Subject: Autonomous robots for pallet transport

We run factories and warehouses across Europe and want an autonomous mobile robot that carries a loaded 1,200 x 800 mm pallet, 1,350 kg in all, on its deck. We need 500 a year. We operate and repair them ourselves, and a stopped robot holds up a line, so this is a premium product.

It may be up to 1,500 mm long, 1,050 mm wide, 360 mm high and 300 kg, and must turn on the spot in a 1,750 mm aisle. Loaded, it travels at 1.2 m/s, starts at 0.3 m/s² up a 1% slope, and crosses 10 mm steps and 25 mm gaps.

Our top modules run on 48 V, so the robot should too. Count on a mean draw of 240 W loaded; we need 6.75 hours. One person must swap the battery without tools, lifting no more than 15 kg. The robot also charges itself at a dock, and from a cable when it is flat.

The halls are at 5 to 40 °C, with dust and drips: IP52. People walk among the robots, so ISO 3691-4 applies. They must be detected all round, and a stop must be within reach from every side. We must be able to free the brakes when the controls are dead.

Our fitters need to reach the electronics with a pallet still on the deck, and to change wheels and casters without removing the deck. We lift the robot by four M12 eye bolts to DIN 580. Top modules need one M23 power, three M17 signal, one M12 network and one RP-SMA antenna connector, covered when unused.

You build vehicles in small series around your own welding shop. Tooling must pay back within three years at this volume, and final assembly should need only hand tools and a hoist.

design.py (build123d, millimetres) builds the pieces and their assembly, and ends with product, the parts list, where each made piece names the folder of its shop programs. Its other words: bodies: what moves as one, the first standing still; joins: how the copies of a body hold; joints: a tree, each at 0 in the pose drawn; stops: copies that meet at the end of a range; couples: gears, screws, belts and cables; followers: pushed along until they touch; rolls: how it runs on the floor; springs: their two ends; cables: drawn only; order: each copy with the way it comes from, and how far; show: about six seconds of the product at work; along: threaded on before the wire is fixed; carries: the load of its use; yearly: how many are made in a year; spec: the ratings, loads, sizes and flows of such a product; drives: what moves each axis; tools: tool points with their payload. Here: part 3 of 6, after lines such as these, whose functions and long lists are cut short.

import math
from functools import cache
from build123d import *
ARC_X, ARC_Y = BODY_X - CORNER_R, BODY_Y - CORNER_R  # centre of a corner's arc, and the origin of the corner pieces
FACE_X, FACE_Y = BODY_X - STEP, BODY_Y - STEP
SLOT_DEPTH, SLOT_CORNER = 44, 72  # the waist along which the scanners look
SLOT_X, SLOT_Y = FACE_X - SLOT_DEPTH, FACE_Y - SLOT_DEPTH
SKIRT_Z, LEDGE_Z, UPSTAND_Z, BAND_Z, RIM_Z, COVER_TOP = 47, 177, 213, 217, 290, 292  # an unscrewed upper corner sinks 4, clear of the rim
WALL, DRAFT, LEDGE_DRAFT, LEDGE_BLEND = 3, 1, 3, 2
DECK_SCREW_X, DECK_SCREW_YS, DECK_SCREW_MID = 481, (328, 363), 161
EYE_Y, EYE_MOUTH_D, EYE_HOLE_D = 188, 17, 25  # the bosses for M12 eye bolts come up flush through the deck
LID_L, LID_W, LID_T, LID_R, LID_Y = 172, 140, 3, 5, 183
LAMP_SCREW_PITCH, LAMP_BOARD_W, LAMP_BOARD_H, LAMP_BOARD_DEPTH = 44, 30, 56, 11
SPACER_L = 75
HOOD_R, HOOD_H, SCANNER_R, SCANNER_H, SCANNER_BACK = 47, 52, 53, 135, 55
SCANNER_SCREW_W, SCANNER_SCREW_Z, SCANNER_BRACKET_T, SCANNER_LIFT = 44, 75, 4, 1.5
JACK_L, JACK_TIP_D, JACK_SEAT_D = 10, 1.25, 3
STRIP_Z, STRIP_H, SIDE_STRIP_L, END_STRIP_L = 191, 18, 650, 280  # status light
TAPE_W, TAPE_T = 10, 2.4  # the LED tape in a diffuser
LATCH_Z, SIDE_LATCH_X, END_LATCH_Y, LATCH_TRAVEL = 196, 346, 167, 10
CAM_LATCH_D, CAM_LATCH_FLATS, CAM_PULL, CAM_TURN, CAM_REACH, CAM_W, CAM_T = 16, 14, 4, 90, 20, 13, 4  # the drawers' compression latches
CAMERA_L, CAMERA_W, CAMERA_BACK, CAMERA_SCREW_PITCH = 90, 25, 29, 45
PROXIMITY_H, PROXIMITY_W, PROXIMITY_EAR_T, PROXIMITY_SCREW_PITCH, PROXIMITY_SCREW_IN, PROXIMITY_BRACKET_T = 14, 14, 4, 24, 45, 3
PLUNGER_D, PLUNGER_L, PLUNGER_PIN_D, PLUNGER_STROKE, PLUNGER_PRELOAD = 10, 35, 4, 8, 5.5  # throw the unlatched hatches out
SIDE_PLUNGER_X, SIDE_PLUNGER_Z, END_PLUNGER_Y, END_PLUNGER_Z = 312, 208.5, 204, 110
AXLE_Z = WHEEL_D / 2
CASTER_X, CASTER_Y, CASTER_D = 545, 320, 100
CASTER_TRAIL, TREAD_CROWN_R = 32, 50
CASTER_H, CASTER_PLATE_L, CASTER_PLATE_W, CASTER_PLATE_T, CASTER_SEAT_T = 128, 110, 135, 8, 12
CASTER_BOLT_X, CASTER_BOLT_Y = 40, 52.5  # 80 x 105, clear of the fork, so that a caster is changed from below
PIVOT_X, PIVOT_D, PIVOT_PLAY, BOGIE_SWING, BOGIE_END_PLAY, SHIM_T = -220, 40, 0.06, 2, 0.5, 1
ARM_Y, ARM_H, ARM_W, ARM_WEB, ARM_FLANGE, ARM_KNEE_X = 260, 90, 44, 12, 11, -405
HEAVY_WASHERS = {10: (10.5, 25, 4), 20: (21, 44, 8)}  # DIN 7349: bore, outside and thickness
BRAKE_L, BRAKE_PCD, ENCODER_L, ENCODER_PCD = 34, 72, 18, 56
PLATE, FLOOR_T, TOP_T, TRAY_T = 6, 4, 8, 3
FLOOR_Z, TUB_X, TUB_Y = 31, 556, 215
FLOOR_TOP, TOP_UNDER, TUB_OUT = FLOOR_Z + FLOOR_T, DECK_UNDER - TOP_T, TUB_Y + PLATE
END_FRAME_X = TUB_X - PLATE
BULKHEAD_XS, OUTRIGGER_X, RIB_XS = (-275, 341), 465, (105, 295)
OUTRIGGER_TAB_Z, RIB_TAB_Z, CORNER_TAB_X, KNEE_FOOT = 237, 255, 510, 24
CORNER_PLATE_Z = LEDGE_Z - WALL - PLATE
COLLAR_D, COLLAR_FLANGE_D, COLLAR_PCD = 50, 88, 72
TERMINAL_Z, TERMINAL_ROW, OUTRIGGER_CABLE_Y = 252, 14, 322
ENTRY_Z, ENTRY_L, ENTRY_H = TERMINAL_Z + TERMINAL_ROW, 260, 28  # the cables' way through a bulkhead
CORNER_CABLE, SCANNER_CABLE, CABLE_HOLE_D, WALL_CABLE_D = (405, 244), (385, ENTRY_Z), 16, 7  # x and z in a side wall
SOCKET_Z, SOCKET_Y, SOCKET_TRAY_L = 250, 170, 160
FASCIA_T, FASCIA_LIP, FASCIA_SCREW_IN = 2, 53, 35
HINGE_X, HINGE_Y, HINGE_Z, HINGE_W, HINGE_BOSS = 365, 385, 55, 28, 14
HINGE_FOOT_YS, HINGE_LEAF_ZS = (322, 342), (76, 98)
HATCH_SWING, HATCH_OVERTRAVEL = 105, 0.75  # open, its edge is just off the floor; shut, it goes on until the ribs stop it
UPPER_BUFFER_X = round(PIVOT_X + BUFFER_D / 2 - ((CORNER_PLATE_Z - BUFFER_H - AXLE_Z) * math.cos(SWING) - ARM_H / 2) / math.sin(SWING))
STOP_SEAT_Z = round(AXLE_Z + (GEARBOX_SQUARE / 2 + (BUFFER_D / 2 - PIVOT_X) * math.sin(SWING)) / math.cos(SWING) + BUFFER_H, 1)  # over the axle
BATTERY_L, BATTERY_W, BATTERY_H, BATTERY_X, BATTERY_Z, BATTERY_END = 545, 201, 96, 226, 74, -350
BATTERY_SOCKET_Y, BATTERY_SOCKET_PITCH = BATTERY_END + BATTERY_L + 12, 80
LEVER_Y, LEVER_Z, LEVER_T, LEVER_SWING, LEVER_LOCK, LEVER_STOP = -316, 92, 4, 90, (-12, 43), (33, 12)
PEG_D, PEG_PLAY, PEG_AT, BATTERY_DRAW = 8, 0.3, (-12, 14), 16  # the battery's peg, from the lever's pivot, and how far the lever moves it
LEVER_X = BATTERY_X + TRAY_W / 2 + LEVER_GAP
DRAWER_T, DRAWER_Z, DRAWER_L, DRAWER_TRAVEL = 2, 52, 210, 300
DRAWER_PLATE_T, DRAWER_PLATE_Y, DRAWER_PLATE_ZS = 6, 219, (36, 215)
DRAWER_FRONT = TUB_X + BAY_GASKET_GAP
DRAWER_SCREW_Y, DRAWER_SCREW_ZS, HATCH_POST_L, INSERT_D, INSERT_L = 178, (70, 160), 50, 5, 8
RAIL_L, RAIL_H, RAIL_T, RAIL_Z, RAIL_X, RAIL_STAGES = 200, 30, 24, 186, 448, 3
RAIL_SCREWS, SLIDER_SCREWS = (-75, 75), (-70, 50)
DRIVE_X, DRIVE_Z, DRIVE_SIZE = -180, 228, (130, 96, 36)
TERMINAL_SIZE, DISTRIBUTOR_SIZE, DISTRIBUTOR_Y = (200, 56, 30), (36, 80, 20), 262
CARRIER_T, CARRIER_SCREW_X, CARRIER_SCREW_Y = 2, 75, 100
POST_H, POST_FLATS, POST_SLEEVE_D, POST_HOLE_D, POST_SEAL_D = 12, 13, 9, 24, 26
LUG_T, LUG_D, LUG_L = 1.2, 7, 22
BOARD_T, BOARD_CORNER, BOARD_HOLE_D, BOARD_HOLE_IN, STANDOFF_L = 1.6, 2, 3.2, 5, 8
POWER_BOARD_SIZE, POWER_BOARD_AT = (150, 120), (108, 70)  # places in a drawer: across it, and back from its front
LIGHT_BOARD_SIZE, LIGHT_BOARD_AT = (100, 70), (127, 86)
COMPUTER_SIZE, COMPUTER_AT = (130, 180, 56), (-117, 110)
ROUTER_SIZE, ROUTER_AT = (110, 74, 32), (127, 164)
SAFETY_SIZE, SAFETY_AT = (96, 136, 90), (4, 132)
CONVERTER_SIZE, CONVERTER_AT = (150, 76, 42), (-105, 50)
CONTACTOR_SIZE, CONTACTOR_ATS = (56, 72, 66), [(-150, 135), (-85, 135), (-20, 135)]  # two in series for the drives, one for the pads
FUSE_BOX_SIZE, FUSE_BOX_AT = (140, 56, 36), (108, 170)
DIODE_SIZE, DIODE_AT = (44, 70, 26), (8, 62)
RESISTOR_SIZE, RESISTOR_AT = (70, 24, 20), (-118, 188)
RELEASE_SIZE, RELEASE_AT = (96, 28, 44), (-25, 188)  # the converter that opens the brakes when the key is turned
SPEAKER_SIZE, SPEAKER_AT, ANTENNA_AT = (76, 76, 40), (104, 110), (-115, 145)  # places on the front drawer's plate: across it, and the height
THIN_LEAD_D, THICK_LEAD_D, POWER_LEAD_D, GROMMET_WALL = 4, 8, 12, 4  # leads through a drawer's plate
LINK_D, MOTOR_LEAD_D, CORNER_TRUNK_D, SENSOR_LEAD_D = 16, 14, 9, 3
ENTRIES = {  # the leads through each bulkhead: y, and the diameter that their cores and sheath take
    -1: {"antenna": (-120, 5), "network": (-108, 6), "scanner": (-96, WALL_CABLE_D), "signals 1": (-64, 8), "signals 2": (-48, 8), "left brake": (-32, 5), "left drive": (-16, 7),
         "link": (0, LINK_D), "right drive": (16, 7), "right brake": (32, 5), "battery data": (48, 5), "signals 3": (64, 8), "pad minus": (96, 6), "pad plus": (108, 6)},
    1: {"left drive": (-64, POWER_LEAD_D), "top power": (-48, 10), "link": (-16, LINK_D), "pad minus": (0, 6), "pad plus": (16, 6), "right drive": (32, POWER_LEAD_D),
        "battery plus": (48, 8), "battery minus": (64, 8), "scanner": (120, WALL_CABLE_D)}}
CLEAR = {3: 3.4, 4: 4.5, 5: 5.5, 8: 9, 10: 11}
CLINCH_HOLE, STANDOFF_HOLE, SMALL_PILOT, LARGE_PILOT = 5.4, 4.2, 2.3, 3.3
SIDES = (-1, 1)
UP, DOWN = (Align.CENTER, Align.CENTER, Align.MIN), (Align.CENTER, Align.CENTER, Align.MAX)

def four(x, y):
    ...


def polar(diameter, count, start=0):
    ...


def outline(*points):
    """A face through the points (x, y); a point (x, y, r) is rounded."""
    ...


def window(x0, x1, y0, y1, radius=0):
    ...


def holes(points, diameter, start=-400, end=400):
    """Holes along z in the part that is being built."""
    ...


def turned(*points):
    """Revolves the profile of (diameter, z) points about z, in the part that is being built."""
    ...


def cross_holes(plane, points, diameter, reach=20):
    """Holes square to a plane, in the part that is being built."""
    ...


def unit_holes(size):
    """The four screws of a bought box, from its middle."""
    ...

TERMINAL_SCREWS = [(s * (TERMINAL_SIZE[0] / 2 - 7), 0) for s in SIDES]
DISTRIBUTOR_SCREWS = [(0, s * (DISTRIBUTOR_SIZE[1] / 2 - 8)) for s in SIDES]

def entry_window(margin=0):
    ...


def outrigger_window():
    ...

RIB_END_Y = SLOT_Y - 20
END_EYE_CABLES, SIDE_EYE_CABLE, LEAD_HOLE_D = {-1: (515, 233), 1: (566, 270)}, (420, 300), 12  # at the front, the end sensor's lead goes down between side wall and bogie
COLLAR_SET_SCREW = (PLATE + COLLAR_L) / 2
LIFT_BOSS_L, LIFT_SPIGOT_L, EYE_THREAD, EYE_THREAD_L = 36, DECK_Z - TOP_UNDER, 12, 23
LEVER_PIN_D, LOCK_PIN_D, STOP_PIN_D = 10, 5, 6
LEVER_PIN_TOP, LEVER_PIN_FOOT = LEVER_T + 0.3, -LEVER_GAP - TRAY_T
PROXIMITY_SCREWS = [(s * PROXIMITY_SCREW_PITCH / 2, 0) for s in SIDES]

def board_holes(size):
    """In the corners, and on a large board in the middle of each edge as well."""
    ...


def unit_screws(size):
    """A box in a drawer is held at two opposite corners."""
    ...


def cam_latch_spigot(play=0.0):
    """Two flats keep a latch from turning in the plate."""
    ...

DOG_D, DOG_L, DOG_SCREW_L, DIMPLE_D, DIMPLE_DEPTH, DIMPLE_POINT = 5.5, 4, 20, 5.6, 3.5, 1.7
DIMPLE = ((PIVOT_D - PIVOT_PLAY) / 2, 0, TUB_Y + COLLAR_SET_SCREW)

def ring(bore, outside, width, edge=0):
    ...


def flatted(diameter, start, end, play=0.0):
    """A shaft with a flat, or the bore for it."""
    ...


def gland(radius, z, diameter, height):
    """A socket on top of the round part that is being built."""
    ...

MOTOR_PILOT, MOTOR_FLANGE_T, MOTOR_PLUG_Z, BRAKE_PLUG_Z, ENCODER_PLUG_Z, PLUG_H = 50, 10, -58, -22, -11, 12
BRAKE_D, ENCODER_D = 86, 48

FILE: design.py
@cache
def make_encoder():
    with BuildPart() as case:
        turned((14.2, 0), (63, 0), (63, -2), (ENCODER_D, -2), (ENCODER_D, -ENCODER_L, 2), (0, -ENCODER_L), (0, -15), (14.2, -15), (14.2, -9.1), (41, -9.1), (41, -6.9), (14.2, -6.9))
        gland(ENCODER_D / 2, ENCODER_PLUG_Z, 12, PLUG_H)
        holes(polar(ENCODER_PCD, 2), CLEAR[3])
    return case.part


@cache
def make_encoder_disc():
    with BuildPart() as code:
        turned((0, -1), (14, -1), (14, -7), (40, -7), (40, -9), (14, -9), (14, -14), (0, -14))
        add(flatted(8, -ENCODER_L, 0, 0.01), mode=Mode.SUBTRACT)
    return code.part


# A caster has its origin on the floor under its swivel, and trails toward +x.
TWIN_W, TWIN_GAP, TREAD_T, CASTER_AXLE_D = 32, 6, 10, 15
CASTER_UNDER = CASTER_H - CASTER_PLATE_T


@cache
def make_caster_plate():
    with BuildPart() as plate:
        with BuildSketch(Plane.XY.offset(CASTER_UNDER)):
            RectangleRounded(CASTER_PLATE_L, CASTER_PLATE_W, 9)
        extrude(amount=CASTER_PLATE_T)
        turned((0, CASTER_UNDER), (30, CASTER_UNDER), (30, CASTER_UNDER - 11), (44, CASTER_UNDER - 11), (44, CASTER_UNDER - 15), (0, CASTER_UNDER - 15))  # kingpin
        holes(four(CASTER_BOLT_X, CASTER_BOLT_Y), CLEAR[8])
    return plate.part


@cache
def make_caster_fork():
    inside, axle, crown = TWIN_W + TWIN_GAP / 2 + 0.5, CASTER_D / 2, CASTER_UNDER - 11
    leg = outline((-36, crown + 3), (-36, crown - 8, 6), (CASTER_TRAIL - 14, axle - 16, 14), (CASTER_TRAIL + 17, axle - 16, 14), (36, crown + 3))
    with BuildPart() as fork:
        turned((30.1, CASTER_UNDER - 0.05), (76, CASTER_UNDER - 0.05, 2), (76, crown + 0.05), (30.1, crown + 0.05))  # swivel race
        with BuildSketch(Plane.XY.offset(crown - 4)):
            Rectangle(70, 2 * inside)
            Circle(23, mode=Mode.SUBTRACT)
        extrude(amount=7)
        for s in SIDES:
            extrude(Plane.XZ.offset(s * inside) * leg, 5, dir=(0, -s, 0))
        with Locations(Location((CASTER_TRAIL, 0, axle), (90, 0, 0))):
            Cylinder(CASTER_AXLE_D / 2, 2 * inside + 20)
            Cylinder(11, TWIN_GAP - 0.2)
        for s in SIDES:
            with BuildSketch(Plane.XZ.offset(s * (inside + 5))):
                with Locations((CASTER_TRAIL, axle)):
                    RegularPolygon(9.5, 6, major_radius=False)
            extrude(amount=s * 5)
    return fork.part


def caster_rim():
    """The ribbed face on which the tread is cast."""
    rim, w = CASTER_D - 2 * TREAD_T, TWIN_W / 2
    return [(rim, -w), (rim, -w / 2), (rim + 3, -w / 2), (rim + 3, w / 2), (rim, w / 2), (rim, w)]


@cache
def make_caster_wheel():
    """The centre with its ball bearings, about z."""
    rim, w = CASTER_D - 2 * TREAD_T, TWIN_W / 2
    with BuildPart() as wheel:
        turned((CASTER_AXLE_D + 0.06, -w), (36, -w), (40, 4 - w), (rim - 12, 4 - w), (rim - 8, -w), *caster_rim(), (rim - 8, w), (rim - 12, w - 4), (40, w - 4), (36, w), (CASTER_AXLE_D + 0.06, w))
    return wheel.part


@cache
def make_caster_tread():
    """Crowned, so that it stands on a small round patch and scrubs little as the caster swivels."""
    w = TWIN_W / 2
    shoulder = CASTER_D / 2 - TREAD_CROWN_R + math.sqrt(TREAD_CROWN_R**2 - w**2)
    with BuildPart() as tread:
        with BuildSketch(Plane.XZ) as section:
            with BuildLine():
                ThreePointArc((shoulder, -w), (CASTER_D / 2, 0), (shoulder, w))
                Polyline((shoulder, w), *[(d / 2, z) for d, z in reversed(caster_rim())], (shoulder, -w))
            make_face()
            fillet(section.vertices().group_by(Axis.X)[-1], 3)
        revolve(axis=Axis.Z)
    return tread.part


# ---------------------------------------------------------------- Sensors, switches and fittings, bought
# A scanner hangs head down; +x is the middle of its sweep.

@cache
def make_scanner_window():
    with BuildPart() as hood:
        with BuildSketch(Plane.XZ):
            with BuildLine():
                side = Spline((HOOD_R - 2, 0), (HOOD_R, 12), (HOOD_R - 10, HOOD_H), tangents=((0.4, 1), (-0.45, 1)))
                Polyline(side @ 1, (0, HOOD_H), (0, 0), side @ 0)
            make_face()
        revolve(axis=Axis.Z)
    return hood.part


SCANNER_PLUG_Z = 112


@cache
def make_scanner():
    with BuildPart() as body:
        with BuildSketch(Plane.XY.offset(HOOD_H)):
            Circle(SCANNER_R)
            add(outline((0, -SCANNER_R), (0, SCANNER_R), (-SCANNER_BACK, SCANNER_R, 8), (-SCANNER_BACK, -SCANNER_R, 8)))
        extrude(amount=SCANNER_H - HOOD_H)
        chamfer(body.edges().group_by(Axis.Z)[-1], 3)
        extrude(window(-SCANNER_BACK, -HOOD_R - 0.5, -30, 30, 3).moved(Pos(0, 0, 6)), HOOD_H - 6)  # the spine behind the window
        with Locations((-SCANNER_BACK - 8, 0, SCANNER_PLUG_Z)):
            Box(16, 50, 24)  # system plug
        cross_holes(Plane.YZ.offset(-SCANNER_BACK), [(s * SCANNER_SCREW_W / 2, SCANNER_SCREW_Z) for s in SIDES], 5, 10)
    return body.part


# A camera has its back on z = 0 and its length along y.
CAMERA_LENSES = [(33, 9), (14, 12), (-17, 9), (-34, 9)]  # place and diameter
CAMERA_FACE = 24


@cache
def make_camera():
    with BuildPart() as body:
        with BuildSketch():
            SlotOverall(CAMERA_L, CAMERA_W, rotation=90)
        extrude(amount=CAMERA_FACE)
        for y, d in CAMERA_LENSES:
            with Locations((0, y, CAMERA_FACE)):
                Cylinder(d / 2, 1.2, align=UP)
        holes([(0, s * CAMERA_SCREW_PITCH / 2) for s in SIDES], 3, 0, 7)
    return body.part


@cache
def make_camera_window():
    with BuildPart() as pane:
        with BuildSketch(Plane.XY.offset(CAMERA_FACE)):
            SlotOverall(CAMERA_L, CAMERA_W, rotation=90)
        extrude(amount=1.2)
        for y, d in CAMERA_LENSES:
            holes([(0, y)], d)
    return pane.part


@cache
def make_proximity_sensor():
    """Looks along +z."""
    with BuildPart() as body:
        with BuildSketch():
            SlotOverall(PROXIMITY_SCREW_PITCH + 10, PROXIMITY_W)
        extrude(amount=PROXIMITY_EAR_T)
        Box(PROXIMITY_W, PROXIMITY_W, PROXIMITY_H, align=UP)
        holes([(0, -3), (0, 3)], 4, PROXIMITY_H - 1)
        holes(PROXIMITY_SCREWS, CLEAR[4])
    return body.part


def light_tape(length):
    """Shines along +z, from z = 0."""
    with BuildPart() as tape:
        Box(length, TAPE_W, TAPE_T, align=DOWN)
    return tape.part


@cache
def make_side_light_tape():
    return light_tape(SIDE_STRIP_L)


@cache
def make_end_light_tape():
    return light_tape(END_STRIP_L)


# Panel parts seat on the panel's front at z = 0.

def panel_nut(thread, across, height=3):
    with BuildPart() as nut:
        with BuildSketch():
            RegularPolygon(across / 2, 6, major_radius=False)
            Circle(thread / 2, mode=Mode.SUBTRACT)
        extrude(amount=height)
    return nut.part


STOP_DEEP, STOP_RISE, STOP_TRAVEL = 28, 27, 4


@cache
def make_stop_button_body():
    with BuildPart() as body:
        turned((13.4, 5), (20, 5, 1.2), (20, 0), (16, 0), (16, -9.5), (15.6, -9.5), (15.6, -STOP_DEEP), (0, -STOP_DEEP), (0, -1), (13.4, -1))
        with Locations(*[(x, y, -STOP_DEEP) for x, y in four(3.5, 4)]):
            Box(2.8, 0.5, 6, align=DOWN)  # two contacts that open
    return body.part


@cache
def make_stop_button_head():
    with BuildPart() as head:
        turned((0, STOP_RISE), (30, STOP_RISE, 5), (30, STOP_RISE - 14, 1.5), (13.2, STOP_RISE - 14), (13.2, STOP_TRAVEL - 1), (0, STOP_TRAVEL - 1))
        with Locations((0, 0, STOP_RISE - 7)):
            with PolarLocations(17.2, 8):
                Cylinder(3, 14, mode=Mode.SUBTRACT)  # grips for the twist release
    return head.part


@cache
def make_nut_m16():
    return panel_nut(16, 19)


@cache
def make_nut_m19():
    return panel_nut(19, 22, 2.5)


@cache
def make_nut_m20():
    return panel_nut(20, 24)


@cache
def make_nut_m22():
    return panel_nut(22, 26)


BUTTON_DEEP = 28


def panel_part(thread, head, height, deep, recess=0):
    with BuildPart() as body:
        turned((0, height), (head - 2, height), (head, height - 1), (head, 0), (thread, 0), (thread, -12), (thread - 1, -12), (thread - 1, -deep), (0, -deep))
        if recess:
            holes([(0, 0)], recess, 2, height)
    return body.part


@cache
def make_panel_button():
    with BuildPart() as button:
        add(panel_part(19, 22, 2, BUTTON_DEEP))
        Cylinder(7.5, 3.5, align=UP)
    return button.part


@cache
def make_mode_key():
    with BuildPart() as switch:
        add(panel_part(19, 22, 4, BUTTON_DEEP))
        extrude(Plane.YZ * outline((-4, 4), (4, 4), (4, 9), (10, 12, 3), (10, 26, 5), (-10, 26, 5), (-10, 12, 3), (-4, 9)), 1, both=True)
    return switch.part


@cache
def make_brake_release_switch():
    with BuildPart() as switch:
        add(panel_part(22, 29, 5, BUTTON_DEEP))
        Cylinder(9.5, 9, align=UP)
        extrude(window(-1.2, 1.2, -4.5, 4.5).moved(Pos(0, 0, 9)), -8, mode=Mode.SUBTRACT)  # the key comes out only with the brakes on
    return switch.part


@cache
def make_charging_socket():
    return panel_part(22, 32, 12, BUTTON_DEEP, 24)


SOCKET_DEEP = 16


@cache
def make_power_socket():
    return panel_part(20, 26, 24, SOCKET_DEEP, 20)


@cache
def make_signal_socket():
    return panel_part(16, 21, 20, SOCKET_DEEP, 14)


@cache
def make_network_socket():
    return panel_part(16, 19, 12, SOCKET_DEEP, 11)


@cache
def make_antenna_socket():
    with BuildPart() as socket:
        add(panel_part(20, 24, 3, SOCKET_DEEP))
        Cylinder(3.2, 13, align=UP)
    return socket.part


@cache
def make_antenna():
    return panel_part(16, 44, 16, SOCKET_DEEP)

# A spring plunger has its nose on z = 0; its pin is drawn as a shut hatch holds it.
PLUNGER_OUT = PLUNGER_STROKE - PLUNGER_PRELOAD
PLUNGER_LIP, PLUNGER_COLLAR = 2, 2


@cache
def make_plunger_body():
    bore, room, floor = PLUNGER_PIN_D + 0.1, PLUNGER_PIN_D + 2.1, 4 - PLUNGER_L
    with BuildPart() as body:
        turned((0, -PLUNGER_L), (PLUNGER_D - 2, -PLUNGER_L), (PLUNGER_D, 1 - PLUNGER_L), (PLUNGER_D, -1), (PLUNGER_D - 2, 0), (bore, 0), (bore, -PLUNGER_LIP), (room, -PLUNGER_LIP), (room, floor), (0, floor))
        Box(PLUNGER_D, 1.2, 1, align=DOWN, mode=Mode.SUBTRACT)  # for the forked driver
    return body.part


@cache
def make_plunger_pin():
    collar = -PLUNGER_LIP - PLUNGER_PRELOAD
    with BuildPart() as pin:
        turned((0, PLUNGER_OUT), (PLUNGER_PIN_D, PLUNGER_OUT, 1.2), (PLUNGER_PIN_D, collar), (PLUNGER_PIN_D + 2, collar), (PLUNGER_PIN_D + 2, collar - PLUNGER_COLLAR), (0, collar - PLUNGER_COLLAR))
    return pin.part


# A latch has z = 0 on the back of the waist; its bolt rises along y behind the fascia's lip.
BOLT_Z, BOLT_T, BOLT_W = SLOT_DEPTH - FASCIA_LIP - 0.3, 6, 10
LATCH_HALF, LATCH_FLOOR, LATCH_SPRING_D, LATCH_SPRING_L = 14, -12, 4, 24


@cache
def make_latch():
    with BuildPart() as latch:
        extrude(window(-LATCH_HALF, LATCH_HALF, -LATCH_HALF, LATCH_HALF, 3).moved(Pos(0, 0, -WALL)), -17)
        turned((0, -WALL), (22, -WALL), (22, 2.4), (16, 2.4), (16, 2), (15, 2), (15, 2.8), (0, 2.8))  # barrel and push button
        with Locations((0, 0, 2.8)):
            Box(1.5, 10, 1.6, mode=Mode.SUBTRACT)
        with Locations((0, LATCH_FLOOR, BOLT_Z + 0.05)):
            Box(BOLT_W + 0.1, 30, BOLT_T + 0.1, align=(Align.CENTER, Align.MIN, Align.MAX), mode=Mode.SUBTRACT)
    return latch.part


@cache
def make_latch_bolt():
    tip = BAND_Z + FASCIA_T + 4 - LATCH_Z
    with BuildPart() as bolt:
        extrude(Plane.YZ * outline((LATCH_FLOOR + LATCH_TRAVEL, BOLT_Z), (tip, BOLT_Z), (tip, BOLT_Z - 1), (tip - 8, BOLT_Z - BOLT_T), (LATCH_FLOOR + LATCH_TRAVEL, BOLT_Z - BOLT_T)), BOLT_W / 2, both=True)
        cross_holes(Plane.XZ.offset(-LATCH_FLOOR), [(0, BOLT_Z - BOLT_T / 2)], LATCH_SPRING_D + 0.4, LATCH_SPRING_L)
    return bolt.part


@cache
def make_latch_spring():
    return ring(LATCH_SPRING_D - 0.8, LATCH_SPRING_D, LATCH_SPRING_L)


@cache
def make_latch_bezel():
    with BuildPart() as bezel:
        turned((22, 0), (28, 0), (28, 1), (25, 2.4), (22, 2.4))
    return bezel.part


# A compression latch has z = 0 on the back of a drawer's plate, and its head comes through the hatch. Its first quarter turn swings the cam up behind
# the end frame; the second draws the cam 4 mm toward the plate, past a dead centre that keeps it there.
CAM_LATCH_NECK = SLOT_X - DRAWER_FRONT
CAM_FACE, CAM_SHAFT_D, CAM_SQUARE, CAM_THREAD_END = END_FRAME_X - DRAWER_FRONT, 10, 7, -3.5


@cache
def make_cam_latch():
    head, floor = CAM_LATCH_NECK + 2.4, CAM_LATCH_NECK - 2 - CAM_PULL
    with BuildPart() as latch:
        turned((0, DRAWER_PLATE_T), (25, DRAWER_PLATE_T), (25, CAM_LATCH_NECK - WALL), (22, CAM_LATCH_NECK - WALL), (22, head), (16, head), (16, floor), (0, floor))
        extrude(cam_latch_spigot().moved(Pos(0, 0, CAM_THREAD_END)), DRAWER_PLATE_T - CAM_THREAD_END, dir=(0, 0, 1))
        holes([(0, 0)], CAM_SHAFT_D + 0.06)
    return latch.part


@cache
def make_cam_spindle():
    """With its slotted head, which sinks as the cam is let go"""
    head, under = CAM_LATCH_NECK + 2.8, CAM_LATCH_NECK - 2
    with BuildPart() as spindle:
        turned((0, CAM_FACE), (CAM_SHAFT_D, CAM_FACE), (CAM_SHAFT_D, under), (15, under), (15, head), (0, head))
        with Locations((0, 0, head)):
            Box(1.5, 10, 3, mode=Mode.SUBTRACT)
        with Locations((0, 0, CAM_FACE)):
            Box(CAM_SQUARE, CAM_SQUARE, CAM_T - 0.5, align=DOWN)
        holes([(0, 0)], 4, CAM_FACE - CAM_T, CAM_FACE + 6)
    return spindle.part


@cache
def make_latch_cam():
    with BuildPart() as cam:
        with BuildSketch(Plane.XY.offset(CAM_FACE)):
            SlotCenterPoint((0, (CAM_REACH - CAM_W / 2) / 2), (0, 0), CAM_W)
            Rectangle(CAM_SQUARE + 0.1, CAM_SQUARE + 0.1, mode=Mode.SUBTRACT)
        extrude(amount=-CAM_T)
    return cam.part


# A hinge turns about z; x points outward and y up.
HINGE_LEAF = FACE_Y - HINGE_BOSS - HINGE_Y  # the face that lies on the hatch's bosses
HINGE_FOOT, KNUCKLE_R, LEAF_T = FLOOR_TOP - HINGE_Z, 6, 3


@cache
def make_hinge_foot():
    back, front = HINGE_FOOT_YS[0] - HINGE_Y - 8, HINGE_FOOT_YS[1] - HINGE_Y + 9
    with BuildPart() as foot:
        with BuildSketch():
            add(outline((back, HINGE_FOOT), (front, HINGE_FOOT), (front, -4, 3), (0, -4), (0, 4), (front - 10, 4, 6), (front - 16, HINGE_FOOT + 10), (back, HINGE_FOOT + 10)))
            Circle(KNUCKLE_R)
        extrude(amount=HINGE_W / 2, both=True)
        extrude(window(-KNUCKLE_R - 1, KNUCKLE_R + 1, -KNUCKLE_R - 1, KNUCKLE_R + 1), 6.1, both=True, mode=Mode.SUBTRACT)
        Cylinder(2.5, HINGE_W)
        cross_holes(Plane.XZ.offset(-HINGE_FOOT), [(y - HINGE_Y, 0) for y in HINGE_FOOT_YS], 5, 10)
    return foot.part


@cache
def make_hinge_leaf():
    top = HINGE_LEAF_ZS[1] - HINGE_Z + 8
    with BuildPart() as leaf:
        with BuildSketch():
            Circle(KNUCKLE_R)
            add(outline((0, 0), (HINGE_LEAF, 3), (HINGE_LEAF, top), (HINGE_LEAF - LEAF_T, top), (HINGE_LEAF - LEAF_T, 12), (0, KNUCKLE_R)))
            add(window(-11, 0, -8, -4).rotate(Axis.Z, HATCH_SWING))  # the heel meets the foot when the hatch is open
            Circle(2.55, mode=Mode.SUBTRACT)
        extrude(amount=6, both=True)
        cross_holes(Plane.YZ.offset(HINGE_LEAF), [(z - HINGE_Z, 0) for z in HINGE_LEAF_ZS], CLEAR[4] + 0.5, 2 * LEAF_T)
    return leaf.part


# A rail has its back on z = 0 and draws out along +x. Each of its members runs with its tongue in the groove of the one before.
RAIL_PITCH, RAIL_GROOVE, RAIL_PLAY, RAIL_STAGE = 6, 3, 0.1, DRAWER_TRAVEL / RAIL_STAGES
RAIL_FACE = RAIL_PITCH + RAIL_GROOVE  # of the fixed member


def rail_tongue(top, play=0.0):
    root, tip = RAIL_H / 2 - 6 + play, RAIL_H / 2 - 4 + play
    return outline((-tip, top - RAIL_GROOVE), (tip, top - RAIL_GROOVE), (root, top), (-root, top))


def rail_member(back, face, grooved):
    """Its bar lies from back to face. A lug under its tongue ends the travel, in a slot under the groove."""
    with BuildPart() as member:
        with BuildSketch(Plane.YZ):
            add(window(-RAIL_H / 2, RAIL_H / 2, back, face))
            if back:
                add(rail_tongue(back))
            if grooved:
                add(rail_tongue(face, 2 * RAIL_PLAY), mode=Mode.SUBTRACT)
        extrude(amount=RAIL_L / 2, both=True)
        if back:
            extrude(window(8 - RAIL_L / 2, 16 - RAIL_L / 2, 5.1, 7.9).moved(Pos(0, 0, back - RAIL_GROOVE)), -2)
        if grooved:
            extrude(window(8 - RAIL_L / 2, 16 - RAIL_L / 2 + RAIL_STAGE, 5, 8).moved(Pos(0, 0, face - RAIL_GROOVE)), -2, mode=Mode.SUBTRACT)
    return member.part


@cache
def make_rail():
    with BuildPart() as rail:
        add(rail_member(0, RAIL_FACE, True))
        holes([(x, 0) for x in RAIL_SCREWS], 4, 0, RAIL_PITCH)
    return rail.part


@cache
def make_middle_rail():
    return rail_member(RAIL_FACE + RAIL_PLAY, RAIL_FACE + RAIL_PITCH, True)


@cache
def make_slider():
    with BuildPart() as slider:
        add(rail_member(RAIL_T - RAIL_GROOVE + RAIL_PLAY, RAIL_T, False))
        holes([(x, 0) for x in SLIDER_SCREWS], 4)
    return slider.part


# A lock pin has z = 0 under its hexagon; a distance bush sets its depth.
LOCK_TRAVEL, LOCK_THREAD_L, LOCK_BUSH_L = 5, 17, 12


@cache
def make_lock_pin_body():
    with BuildPart() as body:
        add(panel_nut(LOCK_PIN_D + 0.06, 13, 6))
        turned((LOCK_PIN_D + 0.06, 0), (10, 0), (10, 0.6 - LOCK_THREAD_L), (8.8, -LOCK_THREAD_L), (LOCK_PIN_D + 0.06, -LOCK_THREAD_L))
    return body.part


@cache
def make_lock_pin():
    tip = -LOCK_THREAD_L - LOCK_TRAVEL
    with BuildPart() as pin:
        turned((0, tip), (LOCK_PIN_D - 0.8, tip), (LOCK_PIN_D, tip + 0.4), (LOCK_PIN_D, 6), (13, 6), (13, 14), (21, 18, 1), (21, 26.3, 4), (0, 26.3))
    return pin.part


@cache
def make_distance_bush():
    return ring(10.2, 14, LOCK_BUSH_L)


# ---------------------------------------------------------------- Battery and electrics, bought

BATTERY_SOCKET_H, SOCKET_EAR_T, POLE_XS, POLE_Z, POLE_D, POLE_L = 46, 7, (-10, 10), 27, 8, 13
GUIDE_XS, GUIDE_D, GUIDE_L, DATA_PLUG = (-25, 25), 8, 24, (-6, 6, 8, 14)  # the pointed guides catch a pack that stands 3 aside
SOCKET_FACE = Plane.XZ.offset(BATTERY_SOCKET_Y - BATTERY_END - BATTERY_L)


@cache
def make_battery():
    """Its handle end lies on y = 0. The far end has chamfers for the tray's mouth, and sunk contacts that no finger reaches."""
    far = Plane.XZ.offset(-BATTERY_L)
    with BuildPart() as pack:
        extrude(Plane.XZ * window(-BATTERY_W / 2, BATTERY_W / 2, 0, BATTERY_H, 4), -BATTERY_L)
        chamfer(pack.edges().group_by(Axis.Y)[-1], 3.5)
        extrude(Plane.XZ * window(-85, -15, 25, 50, 10), -25, mode=Mode.SUBTRACT)  # grip
        cross_holes(far, [(x, POLE_Z) for x in POLE_XS], POLE_D + 0.04, POLE_L + 1)
        cross_holes(far, [(x, POLE_Z) for x in GUIDE_XS], GUIDE_D + 0.2, GUIDE_L + 1)
        extrude(far * offset(window(*DATA_PLUG), 0.2, mode=Mode.PRIVATE), POLE_L, mode=Mode.SUBTRACT)
        with Locations(Location((BATTERY_W / 2, LEVER_Y - BATTERY_END + PEG_AT[0], LEVER_Z - BATTERY_Z + PEG_AT[1]), (0, 90, 0))):
            Cylinder(PEG_D / 2, LEVER_X + LEVER_T - BATTERY_X - BATTERY_W / 2 + 1, align=UP)
    return pack.part


def pointed_pin(x, diameter, start, end, point):
    """Stands out of the battery socket's face."""
    with BuildPart() as pin:
        turned((0, start), (diameter, start), (diameter, end - point), (diameter - 0.75 * point, end), (0, end))
    return SOCKET_FACE.location * Pos(x, POLE_Z) * pin.part


@cache
def make_battery_contact():
    """A pin for one pole; its lead is moulded in."""
    pin = pointed_pin(0, POLE_D, -4, POLE_L, 2)
    with BuildPart() as contact:
        with Locations((0, -3, POLE_Z)):
            Box(14, 12, 14)
            Cylinder(4, BATTERY_SOCKET_H - POLE_Z, align=UP)
        add(pin)
    return contact.part


@cache
def make_battery_socket():
    guides = [pointed_pin(x, GUIDE_D, 0, GUIDE_L, 8) for x in GUIDE_XS]
    with BuildPart() as socket:
        Box(64, 24, BATTERY_SOCKET_H, align=UP)
        Box(BATTERY_SOCKET_PITCH + 14, 24, SOCKET_EAR_T, align=UP)
        add(guides)
        extrude(SOCKET_FACE * window(*DATA_PLUG), POLE_L - 3)  # the BMS's bus breaks first
        for x in POLE_XS:
            add(make_battery_contact().moved(Pos(x, 0, 0)), mode=Mode.SUBTRACT)
        holes([(s * BATTERY_SOCKET_PITCH / 2, 0) for s in SIDES], CLEAR[4])
    return socket.part


def case(size, screws, d, fins=0):
    """A bought box that stands on z = 0, with tapped holes in its base."""
    length, width, height = size
    with BuildPart() as unit:
        with BuildSketch():
            RectangleRounded(length, width, 4)
        extrude(amount=height)
        if fins:
            with Locations((0, 0, height)):
                with GridLocations(9, 0, fins, 1):
                    Box(5, width, 8, align=DOWN, mode=Mode.SUBTRACT)
        holes(screws, d, 0, 10)
    return unit.part


def with_ports(body, size, points, port=(14, 12)):
    """The same box with sockets on its top."""
    with BuildPart() as unit:
        add(body)
        with Locations(*[(x, y, size[2]) for x, y in points]):
            Box(*port, PORT_H, align=UP)
    return unit.part


PORT_H = 6
COMPUTER_PORTS = [(s * 53, y) for s in SIDES for y in (-60, -20, 20, 60)]
ROUTER_PORTS = [(x, y) for y in (-20, 20) for x in (-36, -12, 12, 36)]
SAFETY_PORTS = [(x, y) for x in (-32, 32) for y in (-48, -16, 16, 48)]
CONVERTER_PORTS = [(62, -18), (62, 18), (-62, 0)]  # output, input and remote on
CONTACTOR_PORTS = [(-14, -22), (-14, 22), (16, 0)]  # two studs, and the plug of coil and mirror contact
FUSE_BOX_PORTS = [(x, y) for y in (-14, 14) for x in range(-50, 51, 20)]
DIODE_PORTS, RESISTOR_PORTS, RELEASE_PORTS = [(0, -20), (0, 20)], [(-8, 0), (8, 0)], [(30, 0)]
DRIVE_PORTS = [(s * 48, y) for s in SIDES for y in (-28, 0)]
TERMINAL_PORTS = [(x, s * TERMINAL_ROW) for s in SIDES for x in range(-80, 81, 16)]
DISTRIBUTOR_PORTS = [(x, y) for x in (-9, 9) for y in (-21, -7, 7, 21)]


@cache
def make_computer():
    return with_ports(case(COMPUTER_SIZE, unit_screws(COMPUTER_SIZE), 4, 9), COMPUTER_SIZE, COMPUTER_PORTS)


@cache
def make_router():
    return with_ports(case(ROUTER_SIZE, unit_screws(ROUTER_SIZE), 4), ROUTER_SIZE, ROUTER_PORTS)


@cache
def make_safety_controller():
    return with_ports(case(SAFETY_SIZE, unit_screws(SAFETY_SIZE), 4), SAFETY_SIZE, SAFETY_PORTS, (12, 24))


@cache
def make_speaker():
    with BuildPart() as speaker:
        add(with_ports(case(SPEAKER_SIZE, unit_screws(SPEAKER_SIZE), 4), SPEAKER_SIZE, [(0, 0)]))
        Cone(28, 10, 12, align=UP, mode=Mode.SUBTRACT)
    return speaker.part


@cache
def make_converter():
    return with_ports(case(CONVERTER_SIZE, unit_screws(CONVERTER_SIZE), 4, 11), CONVERTER_SIZE, CONVERTER_PORTS)


@cache
def make_contactor():
    return with_ports(case(CONTACTOR_SIZE, unit_screws(CONTACTOR_SIZE), 4), CONTACTOR_SIZE, CONTACTOR_PORTS, (16, 16))


@cache
def make_fuse_box():
    return with_ports(case(FUSE_BOX_SIZE, unit_screws(FUSE_BOX_SIZE), 4), FUSE_BOX_SIZE, FUSE_BOX_PORTS, (16, 16))


@cache
def make_charging_diode():
    return with_ports(case(DIODE_SIZE, unit_screws(DIODE_SIZE), 4), DIODE_SIZE, DIODE_PORTS, (24, 14))


@cache
def make_precharge_resistor():
    return with_ports(case(RESISTOR_SIZE, unit_screws(RESISTOR_SIZE), 4), RESISTOR_SIZE, RESISTOR_PORTS, (6, 6))


@cache
def make_release_converter():
    return with_ports(case(RELEASE_SIZE, unit_screws(RELEASE_SIZE), 4), RELEASE_SIZE, RELEASE_PORTS)


@cache
def make_motor_drive():
    return with_ports(case(DRIVE_SIZE, unit_holes(DRIVE_SIZE), 5, 7), DRIVE_SIZE, DRIVE_PORTS, (20, 16))


@cache
def make_terminal_block():
    with BuildPart() as strip:
        add(with_ports(case(TERMINAL_SIZE, TERMINAL_SCREWS, 5), TERMINAL_SIZE, TERMINAL_PORTS, (15, 18)))
        holes(TERMINAL_SCREWS, CLEAR[5])  # its screws are turned from inside the bay
    return strip.part


@cache
def make_distributor():
    return with_ports(case(DISTRIBUTOR_SIZE, DISTRIBUTOR_SCREWS, 5), DISTRIBUTOR_SIZE, DISTRIBUTOR_PORTS, (10, 10))


GROMMET_LIP = 1.5


def grommet(hole, bore, plate=PLATE):
    """For a plate that lies from z = 0 to its thickness."""
    lip, high = hole + 2 * GROMMET_LIP, GROMMET_LIP
    with BuildPart() as ring:
        turned((bore, -high), (lip, -high, 1), (lip, 0), (hole, 0), (hole, plate), (lip, plate), (lip, plate + high, 1), (bore, plate + high))
    return ring.part


@cache
def make_wall_grommet():
    return grommet(CABLE_HOLE_D, WALL_CABLE_D)


@cache
def make_trunk_grommet():
    return grommet(CABLE_HOLE_D, CORNER_TRUNK_D)


@cache
def make_blind_grommet():
    return grommet(CABLE_HOLE_D, 0)


@cache
def make_plate_grommet():
    return grommet(LEAD_HOLE_D, LEAD_HOLE_D - 6)


@cache
def make_lead_grommet(d):
    return grommet(d + 2 * GROMMET_WALL, d, DRAWER_PLATE_T)


def cable_entry(leads):
    """A rubber strip that closes a bulkhead's window and grips each lead."""
    with BuildPart() as strip:
        extrude(entry_window(), PLATE)
        for z in (-GROMMET_LIP, PLATE):
            extrude(entry_window(GROMMET_LIP).moved(Pos(0, 0, z)), GROMMET_LIP)
        for y, d in leads.values():
            holes([(y, ENTRY_Z)], d)
    return strip.part


@cache
def make_front_cable_entry():
    return cable_entry(ENTRIES[-1])


@cache
def make_rear_cable_entry():
    return cable_entry(ENTRIES[1])


@cache
def make_outrigger_trim():
    """Rubber channel round the edge of the window."""
    t, opening = GROMMET_LIP, outrigger_window()
    lip, bore = (offset(opening, amount, mode=Mode.PRIVATE).face().moved(Pos(0, 0, -t)) for amount in (t, -t))
    with BuildPart() as trim:
        extrude(lip, PLATE + 2 * t, dir=(0, 0, 1))
        extrude(bore, PLATE + 2 * t, dir=(0, 0, 1), mode=Mode.SUBTRACT)
        extrude(lip.moved(Pos(0, 0, t)) - opening, PLATE, dir=(0, 0, 1), mode=Mode.SUBTRACT)
    return trim.part


# A holder is stuck on at z = 0, and its cable runs along x.
TIE_RISE, CLIP_RISE = 11, 3


def cable_holder(d, rise, base, strap):
    with BuildPart() as holder:
        Box(*base, align=UP)
        with BuildSketch(Plane.YZ):
            with Locations((0, rise)):
                Circle(d / 2 + strap[1])
                Rectangle(d + 2 * strap[1], rise, align=(Align.CENTER, Align.MAX))
                Circle(d / 2 + 0.1, mode=Mode.SUBTRACT)
        extrude(amount=strap[0] / 2, both=True)
    return holder.part


@cache
def make_cable_tie():
    return cable_holder(POWER_LEAD_D, TIE_RISE, (19, 19, 4), (3.6, 1.2))


@cache
def make_cable_clip():
    return cable_holder(THIN_LEAD_D, CLIP_RISE, (12, 8, 0.8), (6, 0.9))


@cache
def make_terminal_post():
    return panel_nut(4, POST_FLATS, POST_H)


@cache
def make_post_sleeve():
    """Carries the current and the screw's force through the carrier."""
    return ring(4.3, POST_SLEEVE_D, CARRIER_T)


@cache
def make_post_seal():
    """Stretched over a post and squeezed into its hole in the floor, it keeps dust and swarf out."""
    with BuildPart() as seal:
        with BuildSketch():
            Circle(POST_SEAL_D / 2)
            RegularPolygon(POST_FLATS / 2 - 0.5, 6, major_radius=False, mode=Mode.SUBTRACT)
        extrude(amount=FLOOR_T)
    return seal.part


@cache
def make_cable_lug():
    """Its palm lies on z = 0, and its barrel runs along +x below it."""
    with BuildPart() as lug:
        extrude(outline((-5, -5, 4), (12, -5), (12, 5), (-5, 5, 4)), LUG_T)
        with Locations(Location((9, 0, LUG_T - LUG_D / 2 - 0.1), (0, 90, 0))):
            Cylinder(LUG_D / 2, LUG_L - 9, align=UP)
        holes([(0, 0)], 4.3)
    return lug.part


# ---------------------------------------------------------------- Boards

def bare_board(size, screws):
    with BuildPart() as board:
        with BuildSketch():
            RectangleRounded(*size, BOARD_CORNER)
        extrude(amount=BOARD_T)
        holes(screws, BOARD_HOLE_D)
    return board.part


LAMP_BOARD_SCREWS = [(0, s * LAMP_SCREW_PITCH / 2) for s in SIDES]
# Middle and height of each plug
POWER_PLUGS = {"battery": (-20, 50, 12), "trunk": (40, 50, 12), "converter in": (-64, -14, 12), "converter out": (-64, -34, 12), "brake release": (37.5, -52, 7), "strip": (-20, -52, 6),
               "remote": (-44, -52, 6), "contactor 1": (-48, 14, 7), "contactor 2": (-48, 28, 7), "contactor 3": (-48, 42, 7), "release converter": (-66, 11, 7), "brakes": (-66, 47, 7)}
LIGHT_PLUGS = {"trunk": (0, 27, 8.5), "computer": (-42, 0, 6), "strip": (0, -29, 6)}
LAMP_PLUG_H = 6


@cache
def make_power_board():
    return bare_board(POWER_BOARD_SIZE, board_holes(POWER_BOARD_SIZE))


@cache
def make_light_board():
    return bare_board(LIGHT_BOARD_SIZE, board_holes(LIGHT_BOARD_SIZE))


@cache
def make_lamp_board():
    return bare_board((LAMP_BOARD_W, LAMP_BOARD_H), LAMP_BOARD_SCREWS)


# ---------------------------------------------------------------- Fasteners

def socket(across, top, depth):
    """A hexagon socket in the part that is being built."""
    extrude(Face(Wire.make_polygon([(x, y, top - depth) for x, y in polar(across / math.cos(math.pi / 6), 6)])), depth, mode=Mode.SUBTRACT)


def shank(d, length):
    return [(0, -length), (d - 0.2 * d, -length), (d, 0.1 * d - length)]


@cache
def cap_screw(d, length):
    """ISO 4762"""
    head, key = {3: (5.5, 2.5), 4: (7, 3), 5: (8.5, 4), 8: (13, 6)}[d]
    with BuildPart() as screw:
        turned(*shank(d, length), (d, 0), (head, 0), (head, 0.9 * d), (0.9 * head, d), (0, d))
        socket(key, d, 0.55 * d)
    return screw.part


@cache
def button_screw(d, length):
    """ISO 7380"""
    head, key = {4: (7.6, 2.5), 5: (9.5, 3)}[d]
    with BuildPart() as screw:
        turned(*shank(d, length), (d, 0), (head, 0), (head, 0.1 * d), (0.75 * head, 0.38 * d), (0.42 * head, 0.55 * d), (0, 0.55 * d))
        socket(key, 0.55 * d, 0.35 * d)
    return screw.part


@cache
def sunk_screw(d, length):
    """ISO 10642"""
    with BuildPart() as screw:
        turned(*shank(d, length), (d, -0.62 * d), (2.24 * d, 0), (0, 0))
        socket({3: 2, 4: 2.5}[d], 0, 0.44 * d)
    return screw.part


@cache
def hexagon_bolt(d, length):
    """DIN 933"""
    with BuildPart() as bolt:
        turned(*shank(d, length), (d, 0), (0, 0))
        with BuildSketch():
            RegularPolygon(0.85 * d, 6, major_radius=False)
        extrude(amount=0.64 * d)
    return bolt.part


@cache
def tapping_screw(d, length):
    with BuildPart() as screw:
        turned((0, -length), (0.2 * d, -length), (d, 0.8 * d - length), (d, 0), (1.9 * d, 0), (1.9 * d, 0.48 * d), (1.25 * d, 0.83 * d), (0, 0.83 * d))
        socket(0.6 * d, 0.83 * d, 0.4 * d)
    return screw.part


SET_SCREW_L = 12


@cache
def make_set_screw():
    with BuildPart() as screw:
        turned(*shank(8, SET_SCREW_L), (8, 0), (0, 0))
        socket(4, 0, 4)
    return screw.part


@cache
def make_dog_screw():
    """ISO 4028"""
    with BuildPart() as screw:
        turned((0, -DOG_SCREW_L), (DOG_D, -DOG_SCREW_L), (DOG_D, DOG_L - DOG_SCREW_L), (8, DOG_L + 1.25 - DOG_SCREW_L), (8, 0), (0, 0))
        socket(4, 0, 4)
    return screw.part


@cache
def make_jack_screw():
    """ISO 4027"""
    with BuildPart() as screw:
        turned((0, -JACK_L), (JACK_TIP_D, -JACK_L), (5, (5 - JACK_TIP_D) / 2 - JACK_L), (5, 0), (0, 0))
        socket(2.5, 0, 3)
    return screw.part


@cache
def make_insert():
    with BuildPart() as insert:
        Cylinder(INSERT_D / 2, INSERT_L, align=DOWN)
        holes([(0, 0)], 4)
    return insert.part


@cache
def make_hatch_post():
    """Its stud points along -z."""
    with BuildPart() as post:
        with BuildSketch():
            RegularPolygon(4, 6, major_radius=False)
        extrude(amount=HATCH_POST_L)
        turned(*shank(4, INSERT_L), (4, 0), (0, 0))
        holes([(0, 0)], 4, HATCH_POST_L - 12, HATCH_POST_L)
    return post.part


@cache
def make_clinch_nut():
    with BuildPart() as nut:
        turned((4, -0.9), (CLINCH_HOLE, -0.9), (CLINCH_HOLE, 0), (7.9, 0), (7.9, 2), (4, 2))
    return nut.part


@cache
def make_standoff():
    return ring(3, STANDOFF_HOLE, STANDOFF_L)


@cache
def make_spacer():
    with BuildPart() as spacer:
        with BuildSketch():
            RegularPolygon(4, 6, major_radius=False)
        extrude(amount=SPACER_L)
        for start, end in ((0, 12), (SPACER_L - 12, SPACER_L)):
            holes([(0, 0)], 4, start, end)
    return spacer.part


WASHERS = {4: (4.3, 12, 1), 5: (5.3, 15, 1), 8: (8.4, 16, 1.6)}  # bore, outside and thickness
WASHER_T = WASHERS[5][2]


@cache
def make_washer(d):
    return ring(*WASHERS[d])


@cache
def make_heavy_washer(d):
    return ring(*HEAVY_WASHERS[d])


STOP_PIN_L = 10


@cache
def make_stop_pin():
    with BuildPart() as pin:
        Cylinder(STOP_PIN_D / 2, STOP_PIN_L, align=UP)
        chamfer(pin.edges().filter_by(GeomType.CIRCLE), 0.5)
    return pin.part


# ---------------------------------------------------------------- Assembly, in its order

PLACES, BODIES, JOINS, JOINTS, STOPS, SPRINGS, FOLLOWERS = {}, {"frame": []}, [], [], [], [], []
HAND, END = {-1: "left", 1: "right"}, {-1: "front", 1: "rear"}
HERE, OVER = Location(), Rot(180, 0, 0)
ABOVE, BELOW = (0, 0, 400), (0, 0, -400)


def listed(vector):
    return [round(v, 4) for v in vector]


def way(place, vector):
    """A direction of a place's own, as it points in the robot."""
    return (place * Pos(vector)).position - place.position


def facing(origin, direction):
    """A place with its z along the direction and its y upward."""
    return Plane(origin, x_dir=Vector(0, 0, 1).cross(Vector(direction)), z_dir=direction).location


def upward(points, z, place=HERE):
    return [place * Pos(x, y, z) for x, y in points]


def downward(points, z, place=HERE):
    return [place * Pos(x, y, z) * OVER for x, y in points]


def quadrant(e, s, x, y, z, thickness):
    """A flat piece of the rear right quarter, turned round or over into another quarter."""
    return Plane((e * x, s * y, z if e * s > 0 else z + thickness), x_dir=(e, 0, 0), z_dir=(0, 0, e * s)).location


def corner_place(e, s, z=0):
    return Location((e * ARC_X, s * ARC_Y, z), 0 if e > 0 else 180)


def axle(s, y):
    return facing((0, s * y, AXLE_Z), (0, s, 0))


def join(kind, first, *others):
    JOINS.extend([first, other, kind] for other in others)


def joint(name, kind, on, place, axis, **more):
    """The joint and the body that it moves share a name."""
    JOINTS.append({"name": name, "type": kind, "on": on, "moves": name, "at": listed(place.position), "axis": listed(Vector(axis)), **more})


class Bench:
    """A sequence of steps. Places and moves are measured from its base; moves lead from a piece's place outward."""

    def __init__(self, name, base=HERE, body="frame"):
        self.name, self.base, self.body, self.steps = name, base, body, []

    def copy(self, name, place=HERE, body=None):
        PLACES.setdefault(name, []).append(self.base * place)
        copy = f"{name}-{len(PLACES[name])}"
        BODIES.setdefault(body or self.body, []).append(copy)
        return copy

    def step(self, copies, *moves):
        moves = [way(self.base, move) for move in moves]
        how = {"from": listed(moves[0].normalized()), "travel": round(moves[0].length, 1)} if len(moves) == 1 else {"path": [listed(m) for m in moves]} if moves else {}
        self.steps.append({"put": list(copies), **how})

    def put(self, name, place=HERE, *moves, body=None):
        copy = self.copy(name, place, body)
        self.step([copy], *moves)
        return copy

    def unit(self, parts, place, *moves):
        """A bought unit: the name and the body of each of its parts."""
        copies = [self.copy(name, place, body) for name, body in parts]
        self.step(copies, *moves)
        return copies

    def fasten(self, name, places, travel=60, *moves, body=None):
        """Screws or nuts that all come in along their own z."""
        copies = [self.copy(name, place, body) for place in places]
        self.step(copies, way(places[0], (0, 0, travel)), *moves)
        return copies

    def mount(self, group, *moves):
        self.steps.append({"group": group.name, "steps": group.steps})
        self.step(["@" + group.name], *moves)


ROBOT = Bench("robot")


def end_frame(e):
    return facing((e * END_FRAME_X, 0, 0), (e, 0, 0))


def weld_frame():
    walls = [ROBOT.put("Side wall", Plane.XZ.offset(TUB_Y).location)]
    bulkheads = [ROBOT.put("Bulkhead", Plane.YZ.offset(x - PLATE / 2).location, (0, 60, 0)) for x in BULKHEAD_XS]
    walls.append(ROBOT.put("Side wall", Plane.XZ.offset(-TUB_OUT).location, (0, 60, 0)))
    floor = ROBOT.put("Floor", Pos(0, 0, FLOOR_Z), BELOW)
    bay = Bench("battery bay")
    tray = bay.put("Battery tray", Pos(BATTERY_X, 0, BATTERY_Z - TRAY_T))
    join("press", tray, *bay.fasten("Clinch nut M4", downward(SOCKET_EARS, -TRAY_T, BATTERY_SOCKET)))
    join("weld", tray, bay.put("Lever pin", LEVER, (60, 0, 0)), bay.put("Stop pin", LEVER * Pos(*LEVER_STOP, LEVER_PIN_FOOT), (60, 0, 0)), *walls)
    ROBOT.mount(bay, (0, -700, 0))
    ends = [ROBOT.put("End frame", end_frame(e), (e * 200, 0, 0)) for e in SIDES]
    uprights = bulkheads + ends + walls
    for s, wall in zip(SIDES, walls):
        out = (0, s * 300, 0)
        rib = lambda name, x, z=0: ROBOT.put(name, facing((x - s * PLATE / 2, s * TUB_OUT, z), (s, 0, 0)), out)
        stop, brace = ROBOT.put("Stop seat", Location((0, s * TUB_OUT, STOP_SEAT_Z), 90 - s * 90), out), rib("Stop rib", 0)
        uprights.append(brace)
        join("weld", wall, floor, *bulkheads, *ends, stop, brace)
        join("weld", stop, brace)
        for e in SIDES:
            plate = ROBOT.put("Corner plate", quadrant(e, s, ARC_X, ARC_Y, CORNER_PLATE_Z, PLATE), out)
            outrigger, *ribs = rib("Outrigger", e * OUTRIGGER_X), *[rib("Rib", e * x) for x in RIB_XS]
            uprights += [outrigger, *ribs]
            join("weld", wall, plate, outrigger, *ribs)
            join("weld", plate, outrigger)
            join("weld", ribs[1], ROBOT.put("Plunger tab", Plane((e * SIDE_PLUNGER_X, s * (RIB_END_Y - PLATE), SIDE_PLUNGER_Z), x_dir=(e, 0, 0), z_dir=(0, s, 0)).location, out))
        seat = ROBOT.put("Caster seat", quadrant(1, s, CASTER_X, CASTER_Y, CASTER_H, CASTER_SEAT_T), out)
        join("weld", wall, seat)
        for x in (OUTRIGGER_X, CASTER_X):
            join("weld", rib("Gusset", x, CASTER_H + CASTER_SEAT_T), wall, seat, plate)
        join("weld", rib("Knee", OUTRIGGER_X, FLOOR_TOP), wall, seat, floor)
    join("weld", floor, *bulkheads, *ends)
    lid = Bench("top")
    top = lid.put("Top frame", Pos(0, 0, TOP_UNDER))
    join("weld", top, *uprights, *[lid.put("Lifting boss", place, BELOW) for place in upward(four(DECK_SCREW_X, EYE_Y), TOP_UNDER + LIFT_SPIGOT_L - LIFT_BOSS_L)])
    for s, wall in zip(SIDES, walls):
        join("weld", lid.put("Socket tray", socket_tray(s), BELOW), top, wall)
    ROBOT.mount(lid, ABOVE)


LEVER = facing((LEVER_X, LEVER_Y, LEVER_Z), (1, 0, 0))
TOP_SOCKETS = {-1: ("Power socket", "Signal socket", "Signal socket"), 1: ("Antenna socket", "Signal socket", "Network socket")}


def socket_tray(s):
    return Location((0, s * LID_Y, SOCKET_Z - TRAY_T), 0 if s > 0 else 180)


def motor_drive(s):
    return facing((DRIVE_X, s * TUB_Y, DRIVE_Z), (0, -s, 0))


def terminal_block(e):
    return facing((e * END_FRAME_X, 0, TERMINAL_Z), (-e, 0, 0))


def distributor(e, s):
    return facing((e * (OUTRIGGER_X - PLATE / 2), s * DISTRIBUTOR_Y, OUTRIGGER_TAB_Z), (-e, 0, 0))

def fit_pivot():
    collars = [Plane((PIVOT_X, s * TUB_Y, AXLE_Z), x_dir=(1, 0, 0), z_dir=(0, s, 0)).location for s in SIDES]
    for s, place in zip(SIDES, collars):
        ROBOT.put("Pivot collar", place, (0, s * 300, 0))
    ROBOT.put("Pivot shaft", facing((PIVOT_X, 0, AXLE_Z), (0, -1, 0)), (0, -800, 0))
    for place in collars:
        for name, under in (("Washer M8", 0), ("Cap screw M8x20, thread lock", WASHERS[8][2])):  # 35 N m; a collar then holds 14 kN by friction
            for start, aside in ((135, -4), (315, 120)):
                ROBOT.fasten(name, downward(polar(COLLAR_PCD, 4, start)[:2], -under, place), 150, (aside, 0, 0), ABOVE)
    for name, place, head in zip(("Dog screw M8x20, thread lock", "Set screw M8x12, thread lock"), collars, (DOG_SCREW_L - DIMPLE_DEPTH, SET_SCREW_L)):
        ROBOT.fasten(name, [place * Location((DIMPLE[0] + head, 0, COLLAR_SET_SCREW), (0, 90, 0))], 200)
    for x, z in ((0, STOP_SEAT_Z), (UPPER_BUFFER_X, CORNER_PLATE_Z)):
        ROBOT.fasten("Stop buffer", downward([(x, s * ARM_Y) for s in SIDES], z), 200)


def fit_plunger(name, nose, pushes):
    """Its spring presses the pin on a hatch or drawer, which jumps out when its latches are undone."""
    pin = ROBOT.unit([("Plunger body", "frame"), ("Plunger pin", name)], nose, way(nose, (0, 0, 100)))[1]
    joint(name, "slide", "frame", nose, way(nose, (0, 0, 1)), range=[-PLUNGER_OUT, PLUNGER_PRELOAD])
    FOLLOWERS.append({"joint": name, "between": [pin, pushes], "toward": 1})
